**Background**

Makers of steel frames weld long, flat work in small batches. Hand welders lose time walking along it, and a fixed robot can't reach it all. They need a rail-travelling arc-welding robot station whose six-axis arm hangs above the work. We expect to sell 60 stations a year.

**Goals**

- Weld frames up to 10 m long and 2.2 m wide, lying beside the rail, with seams 300 to 600 mm above the floor.
- Leave the work open to the overhead crane, and to people on the side away from the rail.
- Travel at 1 m/s.
- Carry a 6 kg tool whose centre of mass is up to 250 mm ahead of the tool flange.
- Return the wire tip to within 0.5 mm.
- Find the work and follow its seams without hand teaching of each frame.

**Constraints**

- Rail length on the floor: 13.5 m at most. Height: 3.6 m at most. Nothing further than 2.2 m behind the rail's centre line.
- No delivered piece longer than 7 m. Total mass 5 t at most.
- Floor: 200 mm of concrete.
- Supply: three-phase 380 V, 63 A.
- Tool flange: ISO 9409-1-63-4-M6.
- Process: MIG, 500 A, water-cooled torch, 1.2 mm wire.
- Two shifts a day among spatter, grinding dust and fume.
- Safety to ISO 10218, with a two-channel stop. No axis may drop when power fails.
- The maker is a robot-system builder. It has cutting, forming, welding, machining, painting and assembly shops, and buys from foundries, gear cutters, plastics moulders, printing services, electronics houses and suppliers of drives and welding equipment.

# The design

**One rail, one column, and an open side**

The work needs a strip 2.2 m wide beside the rail. The feet and hoods end about 0.5 m from the rail's centre line, so I place the strip from 0.6 to 2.8 m.

A portal on two rails would carry the arm with less bending, but its second rail and leg would stand on the side that people use. I choose one rail, a column on a carriage, and a beam that reaches out over the work. The arm's first axis stands 1,620 mm from the rail's centre line, so the strip's edges lie 1,020 and 1,180 mm from it.

**How far the arm must reach**

The shoulder hangs 2,393 mm above the floor. With the torch's shank upright, the wire ends about 790 mm below the wrist's centre, so a seam at 300 mm puts the wrist at 1,090 mm. A 765 mm link and a forearm of 1,050 mm with a 200 mm offset give 765 + √(1,050² + 200²) = 1,834 mm from shoulder to wrist. At that height this leaves √(1,834² − 1,303²) = 1,290 mm level, plus the 180 mm shoulder offset: 1,470 mm, against the 1,180 needed.

**A column that resists twist**

I allow 300 kg at the arm's pad. Its moment about the column is 2,940 N × 1.62 m = 4.8 kN·m. Column and beam are 400 mm boxes of 10 mm plate, with I = 396 × 10⁶ mm⁴. Column and beam together let the pad sink about 0.3 mm, most of it constant.

Twist matters more. The first axis can put 2,450 N·m into the column. A closed box has a torsion constant of 590 × 10⁶ mm⁴, so it turns 0.13 mrad over 2,460 mm, or 0.2 mm at the arm. The same plates in an open section would be about a thousand times softer. The box also houses the cables. Flanges are faced after welding, stiffened by gussets and joined by 16 M16 bolts each.

The power source, cabinet and wire spool ride on a shelf behind the column. Their moment is 72 × 0.99 + 91 × 1.62 + 19 × 0.85 = 235 kg·m, which takes back about half of the arm's 486.

**A 12 m bed in two pieces**

The 7 m limit rules out a one-piece bed. Each half is a 6 m weldment of 200 × 100 × 8 tube. The halves meet on one pair of feet, with three bolts and two dowels. Flat bars welded on top are milled to a shoulder, which sets guide and rack straight without straightening the whole frame to the same accuracy.

Two size 45 profile guides stand 480 mm apart, with three blocks each. The arm's moment adds 4.8 / 0.48 / 3 = 3.3 kN to each front block. With a sixth of an estimated 1.8 t of moving mass, that makes about 6 kN. Folded covers shield the guides from spatter, and steel brackets reach under their edges from the carriage plate to the blocks. The rack lies open between the covers, so it needs regular cleaning.

**Driving 1.8 tonnes**

A screw of this length would whip, and a belt grows softer with its free length. A ground rack is equally stiff everywhere. A 22-tooth, module 3 pinion turns 289 times a minute at 1 m/s. With a 10:1 planetary reducer the motor runs at 2,890 rpm. A 3 kW motor gives 9.55 × 10 × 0.95 / 0.033 = 2.7 kN, or 1.5 m/s². The reducer's flange is slotted, and a jack screw sets the mesh to 0.06 mm of backlash. Four polyurethane buffers at each end face the 900 J of a run-in at full speed.

**Six joints, from shoulder to wire**

Axes 1 to 3 use cycloidal reducers, whose own bearings carry the arm. Axes 4 to 6 use strain wave units, which are light and have little play.

- Axis 1 carries no gravity torque. Its 2,450 N·m peak accelerates an estimated 170 kg·m² at 14 rad/s².
- Axis 2 is the hard one. Straight and level, the arm asks for (38 × 0.38 + 50 × 0.74 + 25 × 1.45 + 6 × 2.2) × 9.81 = about 1.0 kN·m, on estimated masses. The drive is rated at 980 N·m, with 2,900 peak. With the wrist 1.29 m out, the need falls to about 0.7 kN·m.
- Axis 3 needs about 260 N·m and has 410.
- Axes 4 and 5 see 6 × 9.81 × 0.371 = 22 N·m from the tool, against 54 and 29.
- Axis 6 needs 3 N·m for a tool 50 mm off its axis, and has 20.

The wrist motors sit in the forearm and drive through belts, so that the wrist stays slim and the torch cable runs through its middle.

The controller holds each of the arm's motors to its rated 3,000 rpm. Axes 1 to 6 then turn at up to 163, 148, 171, 259, 225 and 360° a second. Turning axis 2 at 180° a second would ask for 3,630 rpm, and axis 5 at 430° for 5,730.

**What is cast, cut and bought**

At 60 a year, sand patterns pay for hollow arm links, while a die would not. Base and turret are ductile iron, because they sit near the first axis, where mass costs little acceleration. The turret's core is drawn in behind the axis 2 spot face, which leaves about 15 mm of wall; at its full width it would leave only about 8. Link, elbow and forearm are A356 aluminium. Steel rings under the screw heads spread their load on the link. Bed, column, beam and shelf are S235, sawn or cut flat, then folded or welded. Motors, reducers, guides, rack, swan neck, feeder, seam finder and camera are bought.

**Cables that ride and turn**

Mains, welding return, gas and stop circuit lie in a chain in the bed's trough. It is fixed at mid-length, so it need only span half of the travel. Its 162 mm bend radius is more than seven times the thickest cable's diameter. The arm's harness passes through a 52 mm tube on axis 1. At axis 4, a 38 mm guard tube turns with the forearm and keeps the cables off the fast wave generator.

**Building and servicing it**

The bed halves are joined, guides and rack go on, and the levelling screws are set before the hoods cover them. Carriage, drive, column and beam follow. The arm is built standing on its base, greased, then turned over, dowelled and bolted under the beam.

The gears on axes 1 and 4 hide their input bearings from a press sleeve. Each bearing is therefore pressed onto its shaft on the bench, and its outer ring slides into the casting with retaining compound. Replacing one means taking out the reducer.

**Check against the brief**

- Work area: met, with the work laid toward the rail's −x end, because axis 1 can't point straight at the other end. Travel between the limit cams is 9.94 m. Reach past both ends makes 11.7 m at the strip's far edge, against the 10 m needed.
- Open side and crane access: met, with the carriage parked at the +x end, clear of the work. The beam then stands 9.94 + 0.88 − 10 − 0.2 = 0.6 m past 10 m of work.
- Rail length 12.18 m of 13.5, 1.95 m of 2.2 behind the centre line: met. Height 3.25 m of 3.6: met, provided the controller's zones keep the arm below the beam's top.
- Longest piece 6.25 m of 7, the bed half that carries the middle feet: met.
- Mass: 4.0 to 4.3 t by estimate; to be weighed. Doubling the box walls would add 0.6 t and use up most of the margin.
- Speed 1 m/s: met, at 2,890 of the motor's rated 3,000 rpm. 6 kg tool: met over the work area; straight and level, axis 2 is slightly over its continuous rating. The fitted torch set weighs about 4 kg.
- Tool flange: met, with four M6 holes on a 63 mm circle and a 40 mm recess.
- Wire tip within 0.5 mm: to be tested.
- Finding work and seams: to be tested. The camera hangs 1.59 m above work 600 mm high and needs 1.5 m, so work above about 690 mm is out. The strip's far edge lies 1.65 m to its side, 46° off its axis; its field has to be checked there, and the camera moved if it falls short.
- Supply: about 40 A for the source, 10 A for the drives and 1 A for the 24 V supply, 51 of 63 A; met, as fast travel comes with the arc off.
- Welding at 500 A with 1.2 mm wire: to be tested. Source, collision sensor and neck are rated for 500 A; feeder, torch cable, tip holder and tip have yet to be proved at it.
- Floor anchoring: not shown; the anchors' pull in 200 mm of concrete has to be worked out, then tested. Two-shift life: to be tested.
- No axis dropping when power fails: not shown yet. Axis 2's brake must hold about 1,000 / 121 = 8.3 N·m at its motor; the brakes' ratings have to be checked, and the drop before they close measured.
- ISO 10218: not met as it stands, and the rest of it to be tested. Every axis has a spring brake, yet nothing stops the arm or the carriage when someone walks in from the open side. Before release, that side needs a light curtain wired into both channels of the stop, far enough out for the measured stopping time, and a reset button outside it from which all of the work can be seen. The model has neither yet.

Two weak spots remain. The arm can't be held straight and level for long: the controller must limit its time there, or axis 2 needs a larger motor. A bare bed tube, taken as a single span, would sag 0.7 mm between feet, and the arm's overhang magnifies the tilt; continuous tubes and welded seats reduce it, and calibration must map the rest.

design.py (build123d, millimetres) builds the pieces and their assembly, and ends with product, the parts list, where each made piece names the folder of its shop programs. Its other words: bodies: what moves as one, the first standing still; joins: how the copies of a body hold; joints: a tree, each at 0 in the pose drawn; stops: copies that meet at the end of a range; couples: gears, screws, belts and cables; cables: drawn only; order: each copy with the way it comes from, and how far; show: about six seconds of the product at work; stands: false if it is held, hung or bolted down; mounted: what a wall, door or bench holds; carries: the load of its use; yearly: how many are made in a year; spec: the ratings, loads, sizes and flows of such a product; drives: what moves each axis; tools: tool points with their payload. Part 1 of 6:

FILE: design.py
"""Seven-axis rail welding station: floor rail, carriage, column, beam and an inverted hollow-wrist arm with its torch."""

import math
from bisect import bisect
from functools import cache
from itertools import accumulate
from typing import NamedTuple

from build123d import *


SIDES = (-1, 1)
PITCH = {3: 0.5, 4: 0.7, 5: 0.8, 6: 1, 8: 1.25, 10: 1.5, 12: 1.75, 16: 2, 18: 1, 20: 2.5, 22: 1.5}
FINE_THREADS = (18, 22)
CLEAR = {3: 3.4, 4: 4.5, 5: 5.5, 6: 6.6, 8: 9, 10: 11, 12: 13.5, 16: 17.5}
TAP_DRILL = {3: 2.5, 4: 3.3, 5: 4.2, 6: 5, 8: 6.8, 10: 8.5, 12: 10.2, 16: 14, 18: 17, 20: 17.5, 22: 20.5}
CAP_HEAD = {3: (5.5, 2.5), 4: (7, 3), 5: (8.5, 4), 6: (10, 5), 8: (13, 6), 10: (16, 8), 12: (18, 10), 16: (24, 14)}  # ISO 4762: across, key
BUTTON_HEAD = {4: (7.6, 2.2, 2.5), 5: (9.5, 2.75, 3), 6: (10.5, 3.3, 4), 8: (14, 4.4, 5)}  # ISO 7380: across, high, key
HEX_HEAD = {6: (10, 4, 5.2), 12: (18, 7.5, 10.8), 20: (30, 12.5, 18)}  # ISO 4017 and 4032: across flats, head, nut
KEY = {14: (5, 2.3), 19: (6, 2.8), 22: (6, 2.8), 32: (10, 3.3), 42: (8, 2.3), 56: (8, 2.3), 72: (10, 2.8)}
LEAD_IN, PLAY, HUB_GRIP, RING_GRIP = 0.8, 0.04, 0.06, 0.02  # chamfer of a seat, play of a spigot, interference of a wheel and of a bearing ring
WASHER = {6: (6.4, 12, 1.6), 16: (17, 30, 3)}  # ISO 7089
STOCK, DRAFT, POINT = 3, math.tan(math.radians(1.5)), 0.3  # machining stock, taper of a pattern, a drill's point over its diameter

# Rail
RAIL_LENGTH, RAIL_MIDDLE = 12000, 200
SECTION_LENGTH = RAIL_LENGTH / 2
FOOT_PITCH, FOOT_COUNT, END_FOOT, FOOT_W, FOOT_T, FOOT_Y = 1660, 7, 5830, 316, 20, (200, 495)
ANCHOR_X, ANCHOR_Y, ANCHOR_D, JACK_Y = 105, 410, 24, 370  # M20 floor anchors and levelling screw
TUBE_W, TUBE_H, TUBE_WALL, TUBE_R, TUBE_Y = 200, 100, 8, 16, 214
BED_TOP, BED_SIDE = FOOT_T + TUBE_H, TUBE_Y + TUBE_W / 2
SKIRT_T, SKIRT_TOP = 6, 194
TIE_W, TIE_H, TIE_WALL, TIE_R, TIE_LENGTH = 100, 50, 5, 10, 2 * TUBE_Y - TUBE_W
SEAT_W, SEAT_T, SEAT_STOCK = 70, 20, 25  # milled on the welded bed, which leaves a shoulder for guide and rack
SEAT_COUNT = 6  # lengths in a run, each as long as one pass of the gantry
SPLICE_T, SPLICE_PITCH, SPLICE_DOWEL = 25, 70, (12, 40)
GUIDE_Y, GUIDE_W, GUIDE_H, GUIDE_Z = 240, 45, 38, BED_TOP + SEAT_T  # ISO 12090 size 45
GUIDE_PITCH, GUIDE_SCREWS, GUIDE_SINK = 105, 114, 17
BLOCK_L, BLOCK_W, BLOCK_H, BLOCK_HOLES = 139, 120, 60, (80, 100)
RACK_MODULE, RACK_TEETH, RACK_SIZE, RACK_PITCH, RACK_SCREWS, RACK_SINK, PINION_TEETH = 3, 1272, 29, 125, 96, 9, 22
DRIVE_X, DRIVE_Y, PINION_W = -560, 35, 33
RACK_THINNING, MESH_SET = 0.04, 0.3  # the jack screw sets the pinion so much deeper, which leaves 0.06 of backlash
RACK_Y = DRIVE_Y + RACK_MODULE * PINION_TEETH / 2 - MESH_SET
RACK_HOLE_Y, RACK_SEAT_Y = RACK_Y + 17, RACK_Y + 8 + SEAT_W / 2
SHEET_T, SHEET_R = 2, 2
COVER_LENGTH, COVER_T, COVER_Y, COVER_TOP, COVER_LIPS = 2000, 3, (105, 326), 288, (72, 60)
POST_SIZE, POST_Y, POST_PITCH = 25, 160, 1000
RIB_T, RIB_Y = 20, (120, 316)  # it carries a step on the cover's edge to the post
POST_LENGTH = COVER_TOP - COVER_T - RIB_T - BED_TOP
HOOD_DEPTH, HOOD_TOP, HOOD_BOTTOM, HOOD_FLAT, HOOD_SCREW_Y = 185, 163, 2, 60, 345
TROUGH_L, TROUGH_W, TROUGH_H, GLIDE_LIP, CHAIN_Y = 2030, 84, 110, 20, -60  # its walls guide both runs of the chain
END_T, END_TOP, END_NOTCH = 30, 365, 120
BUFFER_D, BUFFER_L, BUFFER_STUD, BUFFER_Y, BUFFER_Z = 70, 70, 18, (-280, -160, 160, 280), 325  # four take the 900 J of the carriage at 1 m/s
CAM_SIZE, CAM_OFFSET, CAM_SCREW_PITCH = (260, 40, 8), 98, 40  # the travel sensor meets a cam 230 ahead of the buffers
CHAIN_PITCH, CHAIN_W, CHAIN_H, CHAIN_WALL, CHAIN_CAP = 72, 74, 52, 7, 24
CHAIN_START, CHAIN_FALL = -858, (0, 3, 8, *[11] * 12, 9, 6, 3, 0, 0)  # slopes of the links from the carriage down to where they glide
CHAIN_RISE, CHAIN_CLIMB, CHAIN_CREST = (-3, -7, -11, -15), 10, (-12, 0)  # slopes, number of straight links, and slopes up to the loop
CHAIN_LOOP, CHAIN_RUN = 7, 49  # links in the loop (R 162, 7.5 x the thickest cable) and in the lower run

# Carriage, shelf, column and beam
CARRIAGE_X, CARRIAGE_W, CARRIAGE_T, DECK = (-920, 545), 720, 30, 330
BRACKET_L, BRACKET_PITCH, BRACKET_Y, BRACKET_LEG, BRACKET_WALL, BRACKET_SCREW_PITCH = 200, 625, (175, 355), 20, 22, 50
BRACKET_SEAT = 1  # depth of the milled seats under the carriage plate
BRACKET_Z, BRACKET_H = GUIDE_Z + BLOCK_H, DECK - CARRIAGE_T + BRACKET_SEAT - GUIDE_Z - BLOCK_H
DRIVE_HOLE, DRIVE_PCD, DRIVE_FLANGE_D, DRIVE_FLANGE_T, DRIVE_HEIGHT = 104, 152, 176, 12, 110
DRIVE_SLIDE, JACK_SIZE, JACK_GAP, JACK_SCREW_PITCH, JACK_Z = 1, (60, 20, 16), 4, 40, 7  # setting of the rail's mesh
GUARD_D, GUARD_FLAT, GUARD_Z, GUARD_SCREW_Z, DRIVE_NOSE_D = 92, 45, (-200, -95), -108, 80
SENSOR_AT, SENSOR_GAP, DATUM_AT, DATUM_SIZE, DATUM_SCREW_PITCH = (-560, -255), 2, (-757, -265), (104, 48, 6), 76
DECK_EARTH = (120, 330, DECK)
CHANNEL_H, CHANNEL_W, CHANNEL_WALL, CHANNEL_X, CHANNEL_Y, CHANNEL_BOLT_Y = 100, 50, 8, 445, (-160, 1700), (-120, 90, 300)
SHELF_T, SHELF_Y, SHELF_LIP, SHELF_W = 5, (640, 1950), 50, 920
SHELF_TOP = DECK + CHANNEL_H + SHELF_T
SOURCE_AT, SOURCE_SIZE, COOLER_H = (-275, 990), (340, 660, 520), 285
SOURCE_INLETS, SOURCE_OUTLETS = (30, 115), (100, 170, 240, 310, 380)
PANEL_SCREWS = [*((290, z) for z in (90, 380, 660)), *((-290, z) for z in (120, 510, 740)), (0, 330)]
CABINET_AT, CABINET_SIZE = (-155, 1620), (580, 560, 950)
CABINET_GRILLE, GRILLE_AT, CABINET_FILTER, FILTER_Z = (480, 420), (-42, 515), (320, 300), 150
SPOOL_AT, SPOOL_FOOT, SPOOL_D, SPOOL_W, SPOOL_OUTLET = (300, 850), (200, 300, 16), 330, 130, (0, -150, 330)  # behind the column
BOX, BOX_T, FLANGE, FLANGE_T, FLANGE_HOLE = 400, 10, 600, 20, 260
HEIGHT, BEAM_Y = 3250, (-1850, 830)
BEAM_Z = HEIGHT - BOX
COLUMN_Z = (DECK + FLANGE_T, BEAM_Z - 2 * FLANGE_T)
COLUMN_LENGTH = COLUMN_Z[1] - COLUMN_Z[0]
GUSSET_H, GUSSET_W, GUSSET_T, GUSSET_TIP, GUSSET_PITCH, BEAM_GUSSET_PITCH = 315, 95, 12, 12, 113, 140
FLANGE_BOLT = 242
HATCH_Z, HATCH_SIZE, HATCH_T, HATCH_SLOT, HATCH_SCREWS, SPARE_HOLES = 752, (220, 150), 3, (150, 56), (190, 120), 135
DIAPHRAGM_Z, DIAPHRAGM_HOLE = (1170, 1990), 200
BEAM_OUTLET, OUTLET_D = (-58, -455), 90
PAD_T, PAD_L = 25, 420
FACING = 5  # stock on flanges and pad, which are faced after welding
CAMERA_Y, CAMERA_Z, CAMERA_POST, CAMERA_PLATE, CAMERA_SCREWS = -1155, 2300, 60, (110, 80, 8), (90, 56)
CAMERA_X, CAMERA_POST_LENGTH, CAMERA_POST_WALL = BOX / 2 + CAMERA_POST / 2, 750, 4

# Arm: shoulder offset, main link, elbow offset and forearm give the reach of 2014
ARM_Y, MOUNT_Z = -1620, BEAM_Z - PAD_T
TURRET_DROP, SHOULDER_X, SHOULDER_DROP = 157, -180, 275
LINK_LENGTH, ELBOW_OFFSET, FOREARM_LENGTH = 765, 200, 1050
J2_SEAT, J2_MOTOR_Y, J3_SEAT, J3_MOTOR_Y, LINK_FACE, LINK_FLOOR = -70, -28, -78, -38, -112, -134
SWING = {"J1": (-170, 170), "J2": (-52, 172), "J3": (-152, 80)}  # from stop to stop; the controller's limits lie 2 inside
STOP_D, STOP_H, STOP_CORE_D, STOP_BOLT_SEAT = 34, 26, 26, 13  # the buffers of J1 to J3
J1_STOP_R, J2_STOP_FACE, J2_EAR = 185, -122, (42, 60, 180)  # the ear's width, height and reach
ZERO_D, ZERO_DOT, ZERO_R = 4, 2.5, {"J2": 131, "J3": 112, "J5": 50}  # holes for the mastering pin and the marks of J1 and J6
ZERO_FACE = {"link": -139, "turret": -106, "elbow": -76}


class Servo(NamedTuple):
    """AC servo with the standard flange of its frame size."""
    frame: float
    spigot: float
    pcd: float
    screw: int
    shaft: int
    shaft_l: float
    flange_t: float
    stator_l: float
    brake_l: float
    encoder_l: float


class Cycloid(NamedTuple):
    """Cycloidal reducer with its main bearings; z = 0 is the face on which the case's flange sits."""
    flange_d: float
    flange_t: float
    case_d: float
    behind: float
    ahead: float
    pcd: float
    screws: int
    screw: int
    carrier_d: float
    face: float
    bore: float


SERVO_130 = Servo(130, 110, 145, 8, 22, 54, 14, 112, 38, 36)
SERVO_100 = Servo(100, 95, 115, 6, 19, 45, 12, 115, 35, 32)
SERVO_400 = Servo(60, 50, 70, 5, 14, 30, 7, 68, 27, 22)
SERVO_200 = Servo(60, 50, 70, 5, 14, 25, 7, 52, 27, 17)
RV_100C = Cycloid(250, 22, 210, 10, 48, 232, 8, 10, 199, 62, 73)
RV_125N = Cycloid(221, 18, 190, 22, 32, 206, 16, 8, 160, 47, 37)
RV_40E = Cycloid(190, 15, 160, 20, 27, 175, 16, 8, 128, 39, 33)
J1_MODULE, J1_TEETH, J1_WHEEL_Z, J1_PINION_Z, J1_MOTOR_Z, J1_SLEEVE = 2, (81, 27), (-34, -16), (-36, -14), -66, 72
J1_MOTOR_X = J1_MODULE * sum(J1_TEETH) / 2
J4_MODULE, J4_TEETH, J4_WHEEL_S, J4_PINION_S, J4_MOTOR_S, J4_SLANT, J4_HUB = 1.5, (67, 29), (170, 184), (169, 185), 158, 9.6, 56
J4_CENTRES = J4_MODULE * sum(J4_TEETH) / 2
J1_PINION_HUB, J4_PINION_HUB = (38, 16, 6), (26, 7, 4)  # diameter, length, set screw
RAIL_BACKLASH, ARM_BACKLASH = 0.08, 0.03  # of the module, off the teeth of each gear

# Base: z, how far the feet stand out, radius
BASE_ROWS = [(STOCK, 1, 167), (-28, 0.97, 166), (-38, 0.6, 165), (-52, 0.33, 165), (-74, 0.14, 164), (-110, 0.03, 164), (-158, 0, 163)]
BASE_FOOT = [(267, 0, 0), (258, 22, 6), (232, 36, 13), (190, 50, 21), (150, 80, 32), (121, 121, 45)]  # along and across the diagonal, angle on the round body
BASE_H, BASE_BOLTS, BASE_FOOT_T, BASE_DOWEL_Y, BASE_DECK, BASE_DECK_PCD = 155, 330, 26, 156, (-75, -100), 160
BASE_PADS, BASE_PAD_HOLES = [(-165, 0, 30, 34), (55, -160, 30, 36), (-34, -158, 26, 28)], [(55, -176, -6), (-34, -170, -22), (150, -192, -14)]  # for fittings
PLUG_BOX_X, PLUG_BOX_W, PLUG_BOX_H, PLUG_PLATE_T, PLUG_SCREWS = 335, 216, 112, 5, (198, 94)
SOCKET_Y, SOCKET_HOLE, SOCKET_HOLES, SOCKET_GLAND, SOCKET_LEVERS, SOCKET_DEPTH = (-68, 2), (35, 65), (32, 83), (0, -52, 36), 57, 20  # size 10B
BATTERY_Y, BATTERY_SIZE, BATTERY_SCREW_PITCH, BATTERY_LEAD = 62, (40, 56, 24), 72, -10
BOARD_INLET, BOARD_OUTLETS = (0, -21), (10, 21)  # x and y; pitch and y
BOARD_Y, BOARD_SIZE, BOARD_CORNER, BOARD_T, BOARD_HOLES, BOARD_LIFT = 56, (76, 60), 2, 1.6, (68, 52), 7
CABLE_TUBE_D, CABLE_TUBE_BORE, CABLE_TUBE_L, CABLE_TUBE_PCD, DRAIN_R = 60, 52, 138, 82, 122

# Turret, main link and elbow: rows down the piece, then across it, then through it, and how full the section is
TURRET_ROWS = [(-8, -160, 160, -160, 160, 2), (34, -160, 166, -160, 160, 2), (56, -138, 180, -150, 150, 2.1), (74, -75, 193, -132, 132, 2.4),
               (102, -16, 216, -106, 106, 3),
               (160, 26, 255, -80, 74, 4), (220, 58, 285, -68, 54, 5), (275, 68, 292, -64, 46, 5)]
TURRET_ROOM = [(66, -14, 168, -116, 116, 2.4), (80, -12, 182, -110, 110, 2.6), (102, 2, 202, -92, 92, 3), (160, 44, 240, -50, 60, 4)]
SHOULDER_R, SHOULDER_BACK, HARNESS_BOSS, HARNESS_FACE = 120, 52, (-26, -40), -192
TURRET_PLUGS, TURRET_CLIP_HOLES = [(-78, -104, -132), (-118, -138, -103)], [(-82, -68, -136), (-82, -82, -123)]  # x, z, face
LINK_ROWS = [(-107, 118, 140, 14), (-100, 117, 143, 41), (-85, 116, 150, 67), (-55, 116, 163, 93), (0, 116, 186, 108), (60, 117, 212, 97), (120, 135, 240, 74),
             (180, 158, 262, 62),
             (260, 168, 272, 57), (380, 172, 277, 55), (520, 170, 274, 54), (600, 160, 262, 58), (660, 138, 240, 70), (710, 118, 218, 86), (765, 116, 198, 96),
             (815, 116, 180, 82),
             (840, 116, 170, 60), (854, 117, 164, 36), (860, 118, 162, 13)]
LINK_ROOM = [(66, 141, 196, 50), (120, 147, 230, 60), (180, 167, 253, 52), (260, 177, 263, 48), (380, 181, 268, 46), (520, 179, 265, 45), (600, 169, 253, 48),
             (660, 149, 230, 56), (708, 141, 200, 44)]
LINK_FULLNESS, DISH_R, DISH_REACH, HUB_R, HUB_BOSS = 5, (80, 68), 125, (98, 86), 26
J2_CLUSTER, J3_CLUSTER = [(66, -25.5), (66, -8.5), (66, 8.5), (66, 25.5), (48, -12), (48, 12)], [(53, -17), (53, 0), (53, 17), (37, 0)]  # radius, angle
CLAMP_AT, CLAMP_SCREW_PITCH, STRAP_D, STRAP_OUT = [(-22, -279, -215), (-22, -279, -560)], 36, 50, 38
STOP_AT, STOP_SIZE, STOP_SCREW_PITCH = (-86, -138, -120), (12, 30, 54), 30
LOAD_RING_T, LOAD_RING_BORE = 5, (74, 52)  # steel rings spread the heads' load on the casting to 130 MPa
ELBOW_STOP, ELBOW_STOP_R = (-120, -76, 6), (19, 16)
ELBOW_ROWS = [(-84, -20, 42, -35, 30, 3), (-66, -50, 100, -48, 40, 3), (-35, -60, 148, -55, 44, 3.5), (20, -50, 192, -60, 50, 4), (60, 10, 214, -63, 56, 4),
              (92, 86, 227, -66, 62, 4),
              (130, 120, 233, -70, 68, 4), (190, 140, 234, -74, 74, 4)]
ELBOW_R, ELBOW_BACK, J4_R, J4_BACK, J4_FRONT, J4_SEAT_S = 98, 48, 90, 122, 238, 204
ELBOW_POCKET = [(0, 0, 74), (-118, -5, 34), (-165, -62, 34), (-80, -112, -46)]
J4_MOTOR_Y, J4_MOTOR_Z = -J4_CENTRES * math.cos(math.radians(J4_SLANT)), -ELBOW_OFFSET - J4_CENTRES * math.sin(math.radians(J4_SLANT))
TRAY_X, TRAY_H, TRAY_Y, TRAY_POCKET, TRAY_COVER_H, TRAY_SCREWS, CONDUIT_X = (-232, 8), 112, (-32, -105), 84, 23, (145, 96), -108
FEEDER_PAD, FEEDER_PAD_SCREWS, FEEDER_BRACKET_T = (104, -8, -12), (40, 44), 8
FEEDER_AT, FEEDER_SIZE, FEEDER_SCREWS = (320, 8, -156), (212, 136, 172), (120, 40)
J4_FIXED_PCD, J4_FIXED_START, J4_RING_D, J4_RING_T, J4_SPIGOT_D, J4_BORE = 125, 36, 138, 14, 112, 44  # hollow strain wave unit
J4_FACE, J4_FLANGE_D, J4_FLANGE_PCD, J4_OUTPUT_PCD, J4_OUTPUT_D = 32, 92, 72, 146, 158  # its output flange, and the plate on it
J4_TUBE_D, J4_TUBE_BORE, J4_TUBE_FLANGE, J4_SEAL_S = 42, 38, (86, 4), 145

# Forearm: the neck's radius along it, and the fork's side as circles (x, z, radius) back from the wrist's centre
NECK_S, NECK_LENGTH, NECK_FLANGE_T, NECK_END_T, NECK_PCD, NECK_SPIGOT, NECK_BORE = 240, 238, 24, 16, 78, 64, 52
NECK_FLARE = [(86.5, 40), (80, 68), (67, 98), (59, 130), (57, 165)]
NECK_R, NECK_LUGS = (88, 55), (90, -90)  # the first lug is the zero mark of J4
FORK_LENGTH = FOREARM_LENGTH - NECK_S - NECK_LENGTH
FORK_SIDE = [(0, 0, 57), (448, -104, 20), (462, -82, 20), (462, 25, 20), (348, 138, -130), (179, 321, -300)]
FORK_ROOT = [(452, -96, 24, -66, 66, 5), (476, -106, 47, -71, 71, 6), (520, -105, 49, -71, 71, 6), (548, -84, 52, -67, 67, 4.5), (580, -57, 56, -57, 57, 2.6)]
FORK_GAP = [(-70, -110, 20), (250, -130, 20), (290, -25, -20), (446, -9, 11), (446, 70, 11), (-70, 70, 20)]
FORK_BELLY = [(292, -76, 14), (436, -97, 14), (500, -76, 14), (538, -32, 12), (538, 22, 12), (482, 24, 14), (450, -8, -18), (292, -27, 14)]
FORK_INSIDE, FORK_WEB, FORK_FACE, FORK_RIM, COVER_H, COVER_WALL = 47, 58, 72, 13, 18, 4.5
COVER_SCREWS = [(-27, 42.5), (-36, -35.5), (204, -81.5), (452.5, -117), (417, 19.5), (230, 10)]
COVER_DIMPLE, COVER_DIMPLE_R, COVER_DIMPLE_ANGLES = (10, 5), 51.5, (150, 203)
TOOLING_X, BADGE = (110, 225), (512, -42, 44)
BELT_SLANT, BELT_CENTRES, PULLEY_TEETH, BELT_PITCH, BELT_W, BELT_Y = 9, {-1: 400.5, 1: 325.5}, 30, 3, 9, 76  # HTD 891-3M and 741-3M
MOTOR_PLATE, MOTOR_PLATE_SCREWS, MOTOR_WINDOW = (120, 60, 5), (92, 30), 63
BELT_SLACK, BELT_TAKE_UP = 7, 1.5  # a motor slides in so far that its belt passes the pulley's flange, and out to tension it
HAND_WINDOW, JUNCTION_AT, JUNCTION_SIZE, JUNCTION_SCREW_PITCH = (428, -69, 72, 50), (446, -14), (36, 40, 20), 24  # under the right cover
FLAT_SOCKET = (6, 14, 12)  # on the small motors: height, length and width

# Wrist and torch: distances ahead of the wrist's centre
WRIST_HALF, EAR_R, EAR_INSIDE, WRIST_R, WRIST_BARREL, WRIST_CAP_T, WRIST_CAP_PCD = 45, 38, 36, 51, (82, 106), 6, 91
WAVE_CASE_D, WAVE_FLANGE_D, WAVE_CASE_PCD, WAVE_OUTPUT_PCD, WAVE_SPIGOT, WAVE_HUB = 66, 84, 75, 34, 20, 11.5  # size 17 strain wave unit
BEVEL_MODULE, BEVEL_TEETH, BEVEL_FACE, BEVEL_BACKLASH = 2, 30, 8, 0.02  # 0.06 at the wire
BEVEL_PCD, BEVEL_PILOT, BEVEL_SCREW_SEAT, SPACER_T, SPACER_D = 42, 34, 109, 1.8, 58
BEVEL_GUARD_R, BEVEL_GUARD_AT, BEVEL_GUARD_T, BEVEL_GUARD_SCREW = 35, 19, 2, (31, -26)
J1_BEARING, J4_BEARING, EAR_BEARING, ROLL_BEARING = (70, 90, 10), (50, 65, 7), (50, 65, 7), (50, 80, 13)  # 6814, 6810 and CRBH 5013
J4_SEAL, BEVEL_SEAL, WRIST_SEAL = (J4_TUBE_D, 55, 7), (35, 42, 4), (55, 72, 5)
TOOL_FACE, TOOL_FLANGE_D, TOOL_PCD, TOOL_RECESS, TOOL_BORE = 121, 80, 63, (40, 6), 30  # ISO 9409-1-63-4-M6
INDEX_PIN, INSERT_L, NECK_KEY = (4, 10), 12, (4, 13.5)  # the pins and the key that clock the torch
RING_D, RING_T, RING_FLAT, INSULATOR_D, INSULATOR_T = 118, 18, 55, 100, 18
MOUNT_AT, MOUNT_D, MOUNT_L, MOUNT_PCD, MOUNT_BORE = TOOL_FACE + RING_T + INSULATOR_T, 94, 50, 84, 58
SHOCK_AT, SHOCK_L, NOSE_THREAD, NOSE_PITCH, NOSE_END = MOUNT_AT + MOUNT_L, 83, 36, 1.5, 400
NUT_AT, NUT_D, NUT_L = 378, 55, 37
SWAN_AT, SWAN_D, SWAN_BORE, SWAN_STRAIGHT, SWAN_R, SWAN_ANGLE, SWAN_END = 385, 22, 5, 256, 80, 40, 26
NOZZLE_SEAT_D, NOZZLE_SEAT_L, NOZZLE_THREAD, NOZZLE_THREAD_L, NOZZLE_L = 28, 34, 22, 14, 48
HOLDER_D, HOLDER_AT, HOLDER_L, HOLDER_STUD = 14, 28, 34, 10
HANGER_X, HANGER_W, HANGER_H, FINDER_PLATE, FINDER_AT, FINDER_SIZE = (122, 186), 36, 30, (117, 305, 46, 6), 278, (130, 52, 58)


# ---------------------------------------------------------------- places and features

WAY = {"+X": Vector(1, 0, 0), "-X": Vector(-1, 0, 0), "+Y": Vector(0, 1, 0), "-Y": Vector(0, -1, 0), "+Z": Vector(0, 0, 1), "-Z": Vector(0, 0, -1)}


def facing(way, at=(0, 0, 0), across=None):
    """The plane through at that looks along way."""
    return Plane(at, x_dir=across or ((0, 1, 0) if way[1] == "X" else (1, 0, 0)), z_dir=WAY[way])


def spot(way, level, u=0, v=0):
    """The point at that level along an axis; u and v are the two other coordinates, in the order x, y, z."""
    return Vector({"X": (level, u, v), "Y": (u, level, v), "Z": (u, v, level)}[way[-1]])


def polar(radius, angle):
    return radius * math.cos(math.radians(angle)), radius * math.sin(math.radians(angle))


def swung(point, angle):
    """The point (x, z), turned about y."""
    moved = Vector(point[0], 0, point[1]).rotate(Axis.Y, angle)
    return moved.X, moved.Z


def ring(way, centre, pcd, count, start=0):
    return [Vector(centre) + spot(way, 0, *polar(pcd / 2, start + 360 * k / count)) for k in range(count)]


def corners(way, centre, width, height):
    return [Vector(centre) + spot(way, 0, a * width / 2, b * height / 2) for a in SIDES for b in SIDES]


def spaced(pitch, count, middle=0):
    return [middle + pitch * (k - (count - 1) / 2) for k in range(count)]


def oblong(u, v, width, height, radius):
    """A rectangle with round corners, as the circles that its outline runs round."""
    return [(u + a * (width / 2 - radius), v + b * (height / 2 - radius), radius) for a, b in ((-1, -1), (1, -1), (1, 1), (-1, 1))]


def band(way, level, circles, inset=0):
    """The outline that runs anticlockwise round circles (u, v, radius); a negative radius is a hollow."""
    circles = [(u, v, r - inset) for u, v, r in circles]
    turns, edges = [], []
    for (u0, v0, r0), (u1, v1, r1) in zip(circles, circles[1:] + circles[:1]):
        turns.append(math.degrees(math.atan2(v1 - v0, u1 - u0) - math.acos((r0 - r1) / math.hypot(u1 - u0, v1 - v0))))
    rim = lambda k, angle: spot(way, level, *circles[k][:2]) + spot(way, 0, *polar(circles[k][2], angle))
    for k, turn in enumerate(turns):
        sweep = (turn - turns[k - 1]) % 360 if circles[k][2] > 0 else -((turns[k - 1] - turn) % 360)
        edges.append(Edge.make_three_point_arc(rim(k, turn - sweep), rim(k, turn - sweep / 2), rim(k, turn)))
        edges.append(Edge.make_line(rim(k, turn), rim((k + 1) % len(circles), turn)))
    return Wire(edges)


def slab(way, circles, start, end):
    return Solid.extrude(Face(band(way, start, circles)), spot(way, end - start))


def prism(way, points, start, end):
    return Solid.extrude(Face(Wire.make_polygon([spot(way, start, u, v) for u, v in points])), spot(way, end - start))


def pillow(way, circles, levels):
    """A solid through one outline at several (level, inset): draft, chamfers and rounded rims."""
    return Solid.make_loft([band(way, level, circles, inset) for level, inset in levels], ruled=True)


def drafted(way, circles, start, end):
    """The outline at level 0, the mould's parting, tapering toward both ends."""
    return pillow(way, circles, [(level, abs(level) * DRAFT) for level in sorted({start, end} | ({0} if start * end < 0 else set()))])


def block(x, y, z):
    return Solid.make_box(abs(x[1] - x[0]), abs(y[1] - y[0]), abs(z[1] - z[0]), Plane((min(x), min(y), min(z))))


def rod(way, start, diameter, length):
    return Solid.make_cylinder(diameter / 2, length, facing(way, start))


def turned(profile, on=Plane.XY):
    """The solid of revolution of (radius, z) corners about the plane's normal."""
    return on * Solid.revolve(Face(Wire.make_polygon([(r, 0, z) for r, z in profile])), 360, Axis.Z)


def sleeve(bore, diameter, start, end, on=Plane.XY):
    return turned([(bore / 2, start), (diameter / 2, start), (diameter / 2, end), (bore / 2, end)], on)


def chamfered(profile, size=0.5):
    """An anticlockwise (radius, z) profile with its square outside corners broken."""
    out = []
    for a, b, c in zip(profile[-1:] + profile, profile, profile[1:] + profile[:1]):
        before, after = (Vector(b) - Vector(a)).normalized(), (Vector(c) - Vector(b)).normalized()
        cut = [Vector(b) - before * size, Vector(b) + after * size] if b[0] and before.cross(after).Z > 0.95 else [Vector(b)]
        out += [(p.X, p.Y) for p in cut]
    return out


def hexagon(flats, start, end):
    return prism("Z", [polar(flats / math.sqrt(3), 60 * k) for k in range(6)], start, end)


def key(shaft, start, end, play=0):
    """A parallel key along +x of its shaft, or with play the hub's keyway."""
    width, depth = KEY[shaft]
    return block((0, shaft / 2 + depth - (0 if play else 0.2)), (-width / 2 + (0 if play else 0.01), width / 2 - (0 if play else 0.01)), (start, end))


class Cut(NamedTuple):
    """A machined feature. It goes depth into the work under its points, and clears over above them; way looks out of the work."""
    kind: str
    way: str
    points: list
    size: float
    depth: float
    over: float = 0
    circles: list = None
    cored: float = 0
    island: float = 0


def drilled(way, points, diameter, depth, over=0):
    return Cut("drill", way, points, diameter, depth, over)


def tapped(way, points, thread, depth, over=0):
    return Cut("tap", way, points, thread, depth, over)


def reamed(way, points, diameter, depth):
    return Cut("ream", way, points, diameter, depth)


def sunk(way, points, diameter, depth, over=0, cored=0, island=0):
    """A round recess with a flat floor; cored: the diameter that is already open; island: one that is left standing."""
    return Cut("sink", way, points, diameter, depth, over, None, cored, island)


def seat(way, point, diameter, depth, cored=0, island=0):
    """An H7 recess with a lead-in."""
    return Cut("seat", way, [Vector(point)], diameter, depth, 0, None, cored, island)


def pocket(way, level, circles, depth, over=0, cored=0):
    """What lies inside an outline; cored: how wide a rim is left to take."""
    return Cut("pocket", way, [spot(way, level)], 0, depth, over, circles, cored)


def faced(way, level, circles, over):
    """A face that is milled right across, at least as far as the outline."""
    return Cut("face", way, [spot(way, level)], 0, 0, over, circles)


def pilot_depth(cut):
    return cut.depth + (2 * PITCH[cut.size] if cut.kind == "tap" else 2 if cut.kind == "ream" else 0)


def drill_size(cut):
    return TAP_DRILL[cut.size] if cut.kind == "tap" else round(cut.size - (0.1 if cut.size <= 6 else 0.2), 1) if cut.kind == "ream" else cut.size


def cutters(cut):
    r, top, floor, end = cut.size / 2, cut.over, -cut.depth, -pilot_depth(cut)
    if cut.circles:
        at, sign = cut.points[0].dot(spot(cut.way, 1)), int(cut.way[0] + "1")
        return [slab(cut.way, cut.circles, at + sign * floor, at + sign * top)]
    pilot = drill_size(cut) / 2
    flat, piloted = [(r, top), (r, floor), (cut.island / 2, floor)], [(r, top), (r, floor), (pilot, floor), (pilot, end), (0, end - 2 * POINT * pilot)]
    wall = {"drill": [(r, top), (r, floor), (0, floor - POINT * cut.size)], "seat": [(r + LEAD_IN, 0), (r, -LEAD_IN), *flat[1:]], "tap": piloted,
            "ream": piloted}.get(cut.kind, flat)
    tool = turned([(cut.island / 2, top), *wall])
    return [facing(cut.way, point) * tool for point in cut.points]


def machine(*cuts):
    """Takes the features out of the part that is being built."""
    for cut in cuts:
        add(cutters(cut), mode=Mode.SUBTRACT, clean=False)


def threads(*cuts):
    return [{"male": False, "d": cut.size, "pitch": PITCH[cut.size], "from": Vector(p), "to": Vector(p) - WAY[cut.way] * cut.depth}
            for cut in cuts if cut.kind == "tap" for p in cut.points]


class Flap(NamedTuple):
    """A flange folded up along the edge from start to end; its outline and holes are measured along that edge and out from the bend."""
    start: tuple
    end: tuple
    angle: float
    outline: list
    holes: list = ()


class Folded(NamedTuple):
    """A sheet with a rectangular base about the origin, holes (x, y, diameter) in it, and flaps clockwise round it."""
    thickness: float
    radius: float
    size: tuple
    holes: list
    flaps: list


def edge_flap(size, edge, angle, out, holes=()):
    """The flap on the north, east, south or west edge of a base; out is its height or its outline."""
    x, y = size[0] / 2, size[1] / 2
    start, end = {"N": ((-x, y), (x, y)), "E": ((x, y), (x, -y)), "S": ((x, -y), (-x, -y)), "W": ((-x, -y), (-x, y))}[edge]
    length = math.dist(start, end)
    return Flap(start, end, angle, out if isinstance(out, list) else [(0, 0), (length, 0), (length, out), (0, out)], holes)


def fold(sheet):
    """Adds a folded sheet to the part that is being built."""
    t, r = sheet.thickness, sheet.radius
    bend = Axis((0, 0, t + r), (1, 0, 0))
    pierced = lambda plate, holes: plate.cut(*[rod("+Z", (x, y, 0), d, t) for x, y, d in holes]) if holes else plate
    add(pierced(block(*((-v / 2, v / 2) for v in sheet.size), (0, t)), sheet.holes))
    for flap in sheet.flaps:
        along = Vector(flap.end) - Vector(flap.start)
        edge = Plane(Vector(flap.start), x_dir=along, z_dir=(0, 0, 1))
        add(edge * Solid.revolve(Face(Wire.make_polygon([(0, 0, 0), (along.length, 0, 0), (along.length, 0, t), (0, 0, t)])), flap.angle, bend))
        add(edge * pierced(prism("Z", flap.outline, 0, t), flap.holes).rotate(bend, flap.angle))


def involute(angle):
    return math.tan(angle) - angle


def spur(module, teeth, backlash, start, end):
    """Involute teeth of 20 degrees, the first on +x."""
    pitch, pressure = module * teeth / 2, math.radians(20)
    base, root, tip = pitch * math.cos(pressure), pitch - 1.25 * module, pitch + module
    half = lambda r: math.degrees((math.pi / 2 - backlash) / teeth + involute(pressure) - involute(math.acos(min(base / r, 1))))
    low = root + 0.4 * module
    flank = [(r, half(r)) for r in (low + (tip - low) * k / 6 for k in range(7))]
    foot, edges = (root, half(low) + math.degrees(0.2 * module / root)), []
    for k in range(teeth):
        at = lambda point, side, k=k: Vector(polar(point[0], 360 * k / teeth + side * point[1]))
        for side in SIDES:
            edges += [Edge.make_line(at(foot, side), at(flank[0], side)), Edge.make_spline([at(p, side) for p in flank])]
        edges += [Edge.make_three_point_arc(at(flank[-1], -1), at((tip, 0), 1), at(flank[-1], 1)), Edge.make_line(at(foot, 1), at(foot, -1, k + 1))]
    return Pos(0, 0, start) * Solid.extrude(Face(Wire(edges)), (0, 0, end - start))


def section(x, y0, y1, z0, z1, n, slope):
    """The outline across X at x; n: 2 an ellipse, 6 nearly square. Both halves lean in from z = 0 by slope, the draft."""
    y, half, edges = (y0 + y1) / 2, (y1 - y0) / 2, []
    for high in (z1, z0):
        lean = min(slope * abs(high), 0.6 * half)
        turns = [k * math.pi / 400 for k in range(401)]
        rise = [abs(math.sin(t)) ** (2 / n) if 0 < k < 400 else 0 for k, t in enumerate(turns)]
        fine = [(x, y + (half - lean * r) * math.copysign(abs(math.cos(t)) ** (2 / n), math.cos(t)), high * r) for t, r in zip(turns, rise)]
        run = [0, *accumulate(math.dist(a, b) for a, b in zip(fine, fine[1:]))]
        spots = [(bisect(run, s := run[-1] * k / 12) - 1, s) for k in range(1, 12)]
        between = [Vector(fine[i]) + (Vector(fine[i + 1]) - Vector(fine[i])) * ((s - run[i]) / (run[i + 1] - run[i])) for i, s in spots]
        ways = [Vector(0, -lean, way * high).normalized() * (run[-1] / 12) for way in (1, -1)]
        edges.append(Edge.make_spline([Vector(fine[0]), *between, Vector(fine[-1])], ways, parameters=list(range(13)), scale=False))
    return Wire(edges)


def even(rows, count):
    """Rows at even steps, on curves that pass through the given ones and never overshoot them."""
    steps = [math.hypot(b[0] - a[0], max(abs(v - u) for u, v in zip(a[1:5], b[1:5]))) for a, b in zip(rows, rows[1:])]
    rates = [[(v - u) / h for u, v in zip(a, b)] for a, b, h in zip(rows, rows[1:], steps)]
    slopes = [rates[0], *([2 * p * q / (p + q) if p * q > 0 else 0 for p, q in zip(a, b)] for a, b in zip(rates, rates[1:])), rates[-1]]
    out = []
    for i in range(count):
        s, k = i * sum(steps) / (count - 1), 0
        while k < len(steps) - 1 and s > steps[k]:
            s, k = s - steps[k], k + 1
        t, h = s / steps[k], steps[k]
        out.append([(1 + 2 * t) * (1 - t) ** 2 * a + t * (1 - t) ** 2 * h * p + t * t * (3 - 2 * t) * b + t * t * (t - 1) * h * q
                    for a, b, p, q in zip(rows[k], rows[k + 1], slopes[k], slopes[k + 1])])
    return out


def body(rows, at, count=14):
    """A smooth solid along the plane's x through rows (x, y0, y1, z0, z1, n), drafted from the plane."""
    rows = even(rows, count)
    near = [(rows[max(k - 1, 0)], rows[min(k + 1, len(rows) - 1)]) for k in range(len(rows))]
    steep = [min(math.hypot(1, max(abs(b[1] - a[1]), abs(b[2] - a[2])) / (b[0] - a[0])), 4) for a, b in near]
    return Solid.make_loft([at * section(*row, DRAFT * s) for row, s in zip(rows, steep)])


def wedge(along, pull, start, end):
    """All between two levels along an axis, narrowing both ways from the parting: it gives draft to flat ends that lie along the pull."""
    third, reach = ({"X", "Y", "Z"} - {along, pull}).pop(), 400
    lean = min(reach * DRAFT * 0.8, (end - start) * 0.45)
    outline = [(start, 0), (start + lean, -reach), (end - lean, -reach), (end, 0), (end - lean, reach), (start + lean, reach)]
    return Solid.extrude(Face(Wire.make_polygon([spot(along, a) + spot(pull, b) + spot(third, -1200) for a, b in outline])), spot(third, 2400))


# ---------------------------------------------------------------- rail

SECTION_X = spaced(SECTION_LENGTH, 2, RAIL_MIDDLE)
FOOT_X = [RAIL_MIDDLE - END_FOOT, *spaced(FOOT_PITCH, FOOT_COUNT, RAIL_MIDDLE), RAIL_MIDDLE + END_FOOT]
TIE_X = [x for x in FOOT_X if x != RAIL_MIDDLE]
TROUGH_X = [x + math.copysign(1, x - RAIL_MIDDLE) for x in spaced(TROUGH_L, 6, RAIL_MIDDLE)]
TROUGH_FLOOR = FOOT_T + TIE_H + SHEET_T
COVER_X = spaced(COVER_LENGTH, 6, RAIL_MIDDLE)
POST_X = spaced(POST_PITCH, 12, RAIL_MIDDLE)
GUIDE_HOLE_X = spaced(GUIDE_PITCH, GUIDE_SCREWS)
RACK_STEP = math.pi * RACK_MODULE
RACK_LENGTH = RACK_TEETH * RACK_STEP


def hollow_section(width, height, wall, radius, length):
    """EN 10219 tube along z, centred on the origin."""
    with BuildPart() as part:
        with BuildSketch():
            RectangleRounded(width, height, radius)
            RectangleRounded(width - 2 * wall, height - 2 * wall, radius - wall, mode=Mode.SUBTRACT)
        extrude(amount=length / 2, both=True)
    return part.part


def plate(width, height, thickness, *cuts, radius=0, openings=()):
    """A flat piece standing on z = 0, centred on the origin; openings are (x, y, width, height) with round ends."""
    with BuildPart() as part:
        with BuildSketch():
            RectangleRounded(width, height, radius) if radius else Rectangle(width, height)
            for x, y, long, wide in openings:
                with Locations((x, y)):
                    Circle(wide / 2, mode=Mode.SUBTRACT) if long == wide else SlotOverall(long, wide, mode=Mode.SUBTRACT)
        extrude(amount=thickness)
        machine(*cuts)
    return part.part


def through(points, thread, thickness):
    """Threads right through a plate."""
    return tapped("+Z", [(x, y, thickness) for x, y, *_ in points], thread, thickness + 2 * PITCH[thread])


def clearance(points, thread, thickness):
    return drilled("+Z", [(x, y, thickness) for x, y, *_ in points], CLEAR[thread], thickness + 1)


@cache
def make_bed_tube():
    return hollow_section(TUBE_W, TUBE_H, TUBE_WALL, TUBE_R, SECTION_LENGTH)


@cache
def make_tie():
    return hollow_section(TIE_W, TIE_H, TIE_WALL, TIE_R, TIE_LENGTH)


@cache
def make_skirt():
    return plate(SECTION_LENGTH, SKIRT_TOP - FOOT_T, SKIRT_T)


GUIDE_SEAT_L, GUIDE_SHOULDER = GUIDE_PITCH * GUIDE_SCREWS // SEAT_COUNT, GUIDE_W / 2
RACK_SEAT_L, RACK_SHOULDER = RACK_PITCH * RACK_SCREWS // SEAT_COUNT, RACK_Y + RACK_SIZE - RACK_MODULE - RACK_SEAT_Y
GUIDE_SEAT_CUTS = [through([(x, 0) for x in spaced(GUIDE_PITCH, GUIDE_SCREWS // SEAT_COUNT)], 12, SEAT_T)]
RACK_SEAT_CUTS = [through([(x, RACK_HOLE_Y - RACK_SEAT_Y) for x in spaced(RACK_PITCH, RACK_SCREWS // SEAT_COUNT)], 8, SEAT_T)]
CHAIN_SCREW_Y = spaced(32, 2)
SPLICE_EARTH = (0, TIE_H / 2, SPLICE_T / 2)
SPLICE_CUTS = [clearance([(x, 0) for x in spaced(SPLICE_PITCH, 3)], 12, SPLICE_T),
               reamed("+Z", [(x, 0, SPLICE_T) for x in spaced(SPLICE_PITCH, 2)], SPLICE_DOWEL[0], SPLICE_T + 2),
               tapped("+Y", [(y - CHAIN_Y, *SPLICE_EARTH[1:]) for y in CHAIN_SCREW_Y], 6, 12), tapped("+Y", [SPLICE_EARTH], 5, 12)]


def seat_step(length, shoulder):
    """All that is milled off a seat, up to its shoulder."""
    front = -SEAT_W / 2 - 2
    return pocket("+Z", SEAT_STOCK, oblong(0, (front + shoulder) / 2, length + 20, shoulder - front, 6), SEAT_STOCK - SEAT_T)


@cache
def make_guide_seat():
    return plate(GUIDE_SEAT_L, SEAT_W, SEAT_STOCK, seat_step(GUIDE_SEAT_L, GUIDE_SHOULDER), *GUIDE_SEAT_CUTS)


@cache
def make_rack_seat():
    return plate(RACK_SEAT_L, SEAT_W, SEAT_STOCK, seat_step(RACK_SEAT_L, RACK_SHOULDER), *RACK_SEAT_CUTS)


@cache
def make_splice_bar():
    """The halves of the bed meet on one pair of feet; bolts and dowels join them."""
    return plate(TIE_LENGTH, TIE_H, SPLICE_T, *SPLICE_CUTS)


FOOT_MIDDLE = sum(FOOT_Y) / 2
FOOT_CUTS = [through([(0, JACK_Y - FOOT_MIDDLE)], 20, FOOT_T),
             *(tapped(way, [(side * FOOT_W / 2, HOOD_SCREW_Y - FOOT_MIDDLE, FOOT_T / 2)], 6, 13) for way, side in (("-X", -1), ("+X", 1)))]


@cache
def make_foot():
    return plate(FOOT_W, FOOT_Y[1] - FOOT_Y[0], FOOT_T, *FOOT_CUTS, radius=10,
                 openings=[(side * ANCHOR_X, ANCHOR_Y - FOOT_MIDDLE, ANCHOR_D, ANCHOR_D) for side in SIDES])


BEND = SHEET_T + SHEET_R
HOOD_RUN, HOOD_CORNER = HOOD_DEPTH - HOOD_FLAT, BEND * math.tan(math.radians(22.5))
HOOD_SLOPE = (FOOT_W - 2 * SHEET_R, HOOD_RUN * math.sqrt(2) - 2 * HOOD_CORNER)
HOOD_PLANE = Plane((0, BED_SIDE + SKIRT_T + 1 + HOOD_FLAT + HOOD_RUN / 2, HOOD_TOP - HOOD_RUN / 2), x_dir=(1, 0, 0), z_dir=(0, -1, -1))


def hood_side(edge):
    """The hood's cheek, which hangs from the slope down to the floor."""
    back = BED_SIDE + SKIRT_T + 1
    local = lambda y, z: HOOD_PLANE.to_local_coords(Vector(0, y, z))
    flat = lambda y, z: (HOOD_SLOPE[1] / 2 + local(y, z).Y * (1 if edge == "W" else -1), local(y, z).Z - BEND)
    rim = [flat(*p) for p in ((back + HOOD_FLAT - 14, HOOD_TOP), (back, HOOD_TOP), (back, HOOD_BOTTOM), (back + HOOD_DEPTH, HOOD_BOTTOM),
                              (back + HOOD_DEPTH, HOOD_TOP - HOOD_RUN - 14))]
    rim = rim if rim[0][0] > rim[-1][0] else rim[::-1]
    return edge_flap(HOOD_SLOPE, edge, 90, [(0, 0), (HOOD_SLOPE[1], 0), *rim], [(*flat(HOOD_SCREW_Y, FOOT_T / 2), CLEAR[6])])


HOOD = Folded(SHEET_T, SHEET_R, HOOD_SLOPE, [],
              [edge_flap(HOOD_SLOPE, "N", 45, HOOD_FLAT - HOOD_CORNER), edge_flap(HOOD_SLOPE, "S", 45, HOOD_TOP - HOOD_RUN - HOOD_BOTTOM - HOOD_CORNER),
               hood_side("E"), hood_side("W")])
COVER_BASE = (COVER_LENGTH - 1, COVER_Y[1] - COVER_Y[0] - 4 * COVER_T)
COVER = Folded(COVER_T, COVER_T, COVER_BASE, [(x, sum(COVER_Y) / 2 - POST_Y, CLEAR[8]) for x in spaced(POST_PITCH, 2)],
               [edge_flap(COVER_BASE, edge, 90, lip - 2 * COVER_T) for edge, lip in zip("NS", COVER_LIPS)])
CAM_X = SENSOR_AT[0] - sum(CARRIAGE_X) / 2
END_COVER = COVER._replace(holes=COVER.holes + [(x, sum(COVER_Y) / 2 + SENSOR_AT[1], CLEAR[6]) for x in spaced(CAM_SCREW_PITCH, 2, -CAM_X)])
CAM_CUTS = [through([(x, 0) for x in spaced(CAM_SCREW_PITCH, 2, -CAM_OFFSET)], 6, CAM_SIZE[2])]
TROUGH_BASE, GLIDE_BASE = (TROUGH_L, TROUGH_W / 2 - 1 - BEND), (TROUGH_L, TROUGH_W - 2 * SHEET_T - 2 * BEND)
TROUGH_Y = 1 + TROUGH_BASE[1] / 2
TROUGH = Folded(SHEET_T, SHEET_R, TROUGH_BASE, [(side * (TROUGH_L / 2 + 1 - SPLICE_T / 2), CHAIN_SCREW_Y[1] - TROUGH_Y, CLEAR[6]) for side in SIDES],
                [edge_flap(TROUGH_BASE, "N", 90, TROUGH_H - BEND)])
GLIDE = Folded(SHEET_T, SHEET_R, GLIDE_BASE, [], [edge_flap(GLIDE_BASE, edge, 90, GLIDE_LIP - BEND) for edge in "NS"])


def folded(sheet):
    with BuildPart() as part:
        fold(sheet)
    return part.part


@cache
def make_hood():
    return folded(HOOD)


@cache
def make_rail_cover():
    return folded(COVER)


@cache
def make_end_cover():
    return folded(END_COVER)


@cache
def make_limit_cam():
    return plate(*CAM_SIZE, *CAM_CUTS)


@cache
def make_trough():
    """One side of the trough; dirt falls through the gap between the two."""
    return folded(TROUGH)


@cache
def make_glide_plate():
    """Beyond the chain's fixed end it carries the upper run, and covers the feed cables."""
    return folded(GLIDE)


POST_CUTS = [tapped("+Z", [(0, 0, POST_LENGTH)], 8, 20)]
RIB_L, RIB_CUTS = RIB_Y[1] - RIB_Y[0], [clearance([(0, POST_Y - sum(RIB_Y) / 2)], 8, RIB_T)]


@cache
def make_cover_rib():
    return plate(POST_SIZE, RIB_L, RIB_T, *RIB_CUTS)

@cache
def make_cover_post():
    return plate(POST_SIZE, POST_SIZE, POST_LENGTH, *POST_CUTS)


END_CUTS = [through([(y, BUFFER_Z) for y in BUFFER_Y], 12, END_T)]


@cache
def make_end_plate():
    width, notch = BED_SIDE + SKIRT_T, FOOT_T + TIE_H
    with BuildPart() as part:
        with BuildSketch():
            with Locations((0, FOOT_T)):
                Rectangle(2 * width, END_TOP - FOOT_T, align=(Align.CENTER, Align.MIN))
            with Locations((0, notch)):
                Rectangle(2 * END_NOTCH, END_TOP, align=(Align.CENTER, Align.MIN), mode=Mode.SUBTRACT)
            fillet(vertices().filter_by(lambda corner: corner.Y > FOOT_T), 15)
        extrude(amount=END_T)
        machine(*END_CUTS)
    return part.part


@cache
def make_buffer():
    with BuildPart() as part:
        add(turned([(0, -BUFFER_STUD), (6, -BUFFER_STUD), (6, 0), (BUFFER_D / 2, 0), (BUFFER_D / 2, BUFFER_L - 6), (BUFFER_D / 2 - 6, BUFFER_L),
                    (0, BUFFER_L)]))
    return part.part


def guide_profile(play):
    half = [(GUIDE_W / 2, 0), (GUIDE_W / 2, 12), (16, 18), (16, 23), (GUIDE_W / 2, 29), (GUIDE_W / 2, 34), (18, GUIDE_H)]
    half = [(y + play, z + play * (z == GUIDE_H)) for y, z in half]
    return half + [(-y, z) for y, z in half[::-1]]


@cache
def make_guide():
    """Its three lengths butt 2 m from the bed's splice, and are drawn as one."""
    tops = [(x, 0, GUIDE_H) for x in GUIDE_HOLE_X]
    with BuildPart() as part:
        add(prism("X", guide_profile(0), -RAIL_LENGTH / 2, RAIL_LENGTH / 2))
        machine(sunk("+Z", tops, 20, GUIDE_SINK), drilled("+Z", tops, 14, GUIDE_H))
    return part.part


BLOCK_CUTS = [tapped("+Z", corners("Z", (0, 0, BLOCK_H), *BLOCK_HOLES), 12, 22)]


@cache
def make_guide_block():
    with BuildPart() as part:
        add(block((-BLOCK_L / 2, BLOCK_L / 2), (-43, 43), (9.5, BLOCK_H - 2)))
        add(block((-49, 49), (-BLOCK_W / 2, BLOCK_W / 2), (BLOCK_H - 22, BLOCK_H)))
        add(prism("X", guide_profile(0.05), -BLOCK_L, BLOCK_L), mode=Mode.SUBTRACT)
        machine(*BLOCK_CUTS)
    return part.part


@cache
def make_rack():
    """Its pitch line lies on y = 0; its lengths butt away from the bed's splice, and are drawn as one."""
    slope, tip, root, back, half = math.tan(math.radians(20)), -RACK_MODULE, 1.25 * RACK_MODULE, RACK_SIZE - RACK_MODULE, RACK_LENGTH / 2
    flanks = [(x + side * (RACK_STEP / 4 - RACK_THINNING / 2 + y * slope), y) for x in spaced(RACK_STEP, RACK_TEETH)
              for side, y in ((-1, root), (-1, tip), (1, tip), (1, root))]
    tops = [(x, RACK_HOLE_Y - RACK_Y, RACK_SIZE) for x in spaced(RACK_PITCH, RACK_SCREWS)]
    with BuildPart() as part:
        add(block((-half, half), (root + 2, back), (0, RACK_SIZE)))
        machine(sunk("+Z", tops, 14, RACK_SINK), drilled("+Z", tops, CLEAR[8], RACK_SIZE))
        add(prism("Z", [(-half, root), *flanks, (half, root), (half, root + 2), (-half, root + 2)], 0, RACK_SIZE), clean=False)
    return part.part


def chain_slopes():
    """From the carriage to the fixed end; the straight climb makes up the loop's height."""
    loop = [180 * k / CHAIN_LOOP for k in range(1, CHAIN_LOOP)]
    drop = sum(polar(CHAIN_PITCH, slope)[1] for slope in (*CHAIN_FALL, *CHAIN_RISE, *CHAIN_CREST, *loop))
    climb = math.degrees(math.asin((DECK - TROUGH_FLOOR - drop) / (CHAIN_CLIMB * CHAIN_PITCH)))
    return [*CHAIN_FALL, *CHAIN_RISE, *[climb] * CHAIN_CLIMB, *CHAIN_CREST, *loop, *[180] * CHAIN_RUN]


# The chain is 91 links long, and its loop rolls half as far as the carriage goes: from 20 before the rail's -x end, inside the trough, to 800 short
# of the fixed end. It is drawn rigid as it lies, parted at the top of the lower run into what rides and what lies still
CHAIN_SLOPES = chain_slopes()
CHAIN_PINS = list(accumulate((polar(CHAIN_PITCH, 180 + slope) for slope in CHAIN_SLOPES), lambda a, b: (a[0] + b[0], a[1] + b[1]), initial=(0, CHAIN_H / 2)))
CHAIN_UPPER, CHAIN_BAR_T, CHAIN_FLOOR = len(CHAIN_SLOPES) - CHAIN_RUN, 5, TROUGH_FLOOR - DECK
CHAIN_CAPS = CHAIN_PINS[1:CHAIN_UPPER - 1]
CHAIN_SCREWS = [(-24, y, CHAIN_BAR_T) for y in CHAIN_SCREW_Y]
ANCHOR_SCREWS = [(RAIL_MIDDLE - SPLICE_T / 2 - CHAIN_START, y, CHAIN_FLOOR + CHAIN_BAR_T) for y in CHAIN_SCREW_Y]


def chain_links(first, last):
    for k in range(first, last):
        (x0, z0), (x1, z1), slope = CHAIN_PINS[k], CHAIN_PINS[k + 1], CHAIN_SLOPES[k]
        step, link = k % 2 * 0.6, Pos((x0 + x1) / 2, 0, (z0 + z1) / 2) * Rot(0, -slope, 0)
        cheek, long = [(side * CHAIN_PITCH / 2, 0, CHAIN_H / 2 - step - 0.2) for side in SIDES], 29 if slope < 20 else 24
        yield from (link * slab("Y", cheek, side * (CHAIN_W / 2 - step), side * (CHAIN_W / 2 - CHAIN_WALL + step)) for side in SIDES)
        yield from (link * block((-long, long), (2 - CHAIN_W / 2, CHAIN_W / 2 - 2), (side * CHAIN_H / 2, side * (CHAIN_H / 2 - CHAIN_BAR_T)))
                    for side in (SIDES if k else (-1,)))


def chain_layer(low, high):
    return block((-RAIL_LENGTH, RAIL_LENGTH), (-CHAIN_W, CHAIN_W), (low, high))


@cache
def make_chain():
    """The upper run and the loop."""
    with BuildPart() as part:
        add(list(chain_links(0, CHAIN_UPPER)), clean=False)
        add(chain_layer(-DECK, CHAIN_FLOOR + CHAIN_H + 1), mode=Mode.SUBTRACT, clean=False)
        machine(drilled("+Z", CHAIN_SCREWS, CLEAR[6], 6),
                *(sunk(way, [(x, side * CHAIN_W / 2, z) for x, z in CHAIN_CAPS], CHAIN_CAP, 3) for way, side in (("-Y", -1), ("+Y", 1))))
    return part.part


@cache
def make_chain_run():
    """The lower run, with the end bracket on which the cables are tied."""
    with BuildPart() as part:
        add(list(chain_links(CHAIN_UPPER - 2, len(CHAIN_SLOPES))), clean=False)
        add(block((CHAIN_PINS[-1][0] - 20, ANCHOR_SCREWS[0][0] + 10), (3 - CHAIN_W / 2, CHAIN_W / 2 - 3), (CHAIN_FLOOR, CHAIN_FLOOR + CHAIN_BAR_T)), clean=False)
        add(chain_layer(CHAIN_FLOOR + CHAIN_H + 0.5, DECK), mode=Mode.SUBTRACT, clean=False)
        machine(drilled("+Z", ANCHOR_SCREWS, CLEAR[6], 6))
    return part.part


@cache
def make_chain_cap():
    with BuildPart() as part:
        add(turned([(0, -3), (CHAIN_CAP / 2, -3), (CHAIN_CAP / 2, 0.5), (CHAIN_CAP / 2 - 2, 1.5), (0, 1.5)]))
    return part.part


# ---------------------------------------------------------------- carriage and what it carries

CARRIAGE_MIDDLE = sum(CARRIAGE_X) / 2
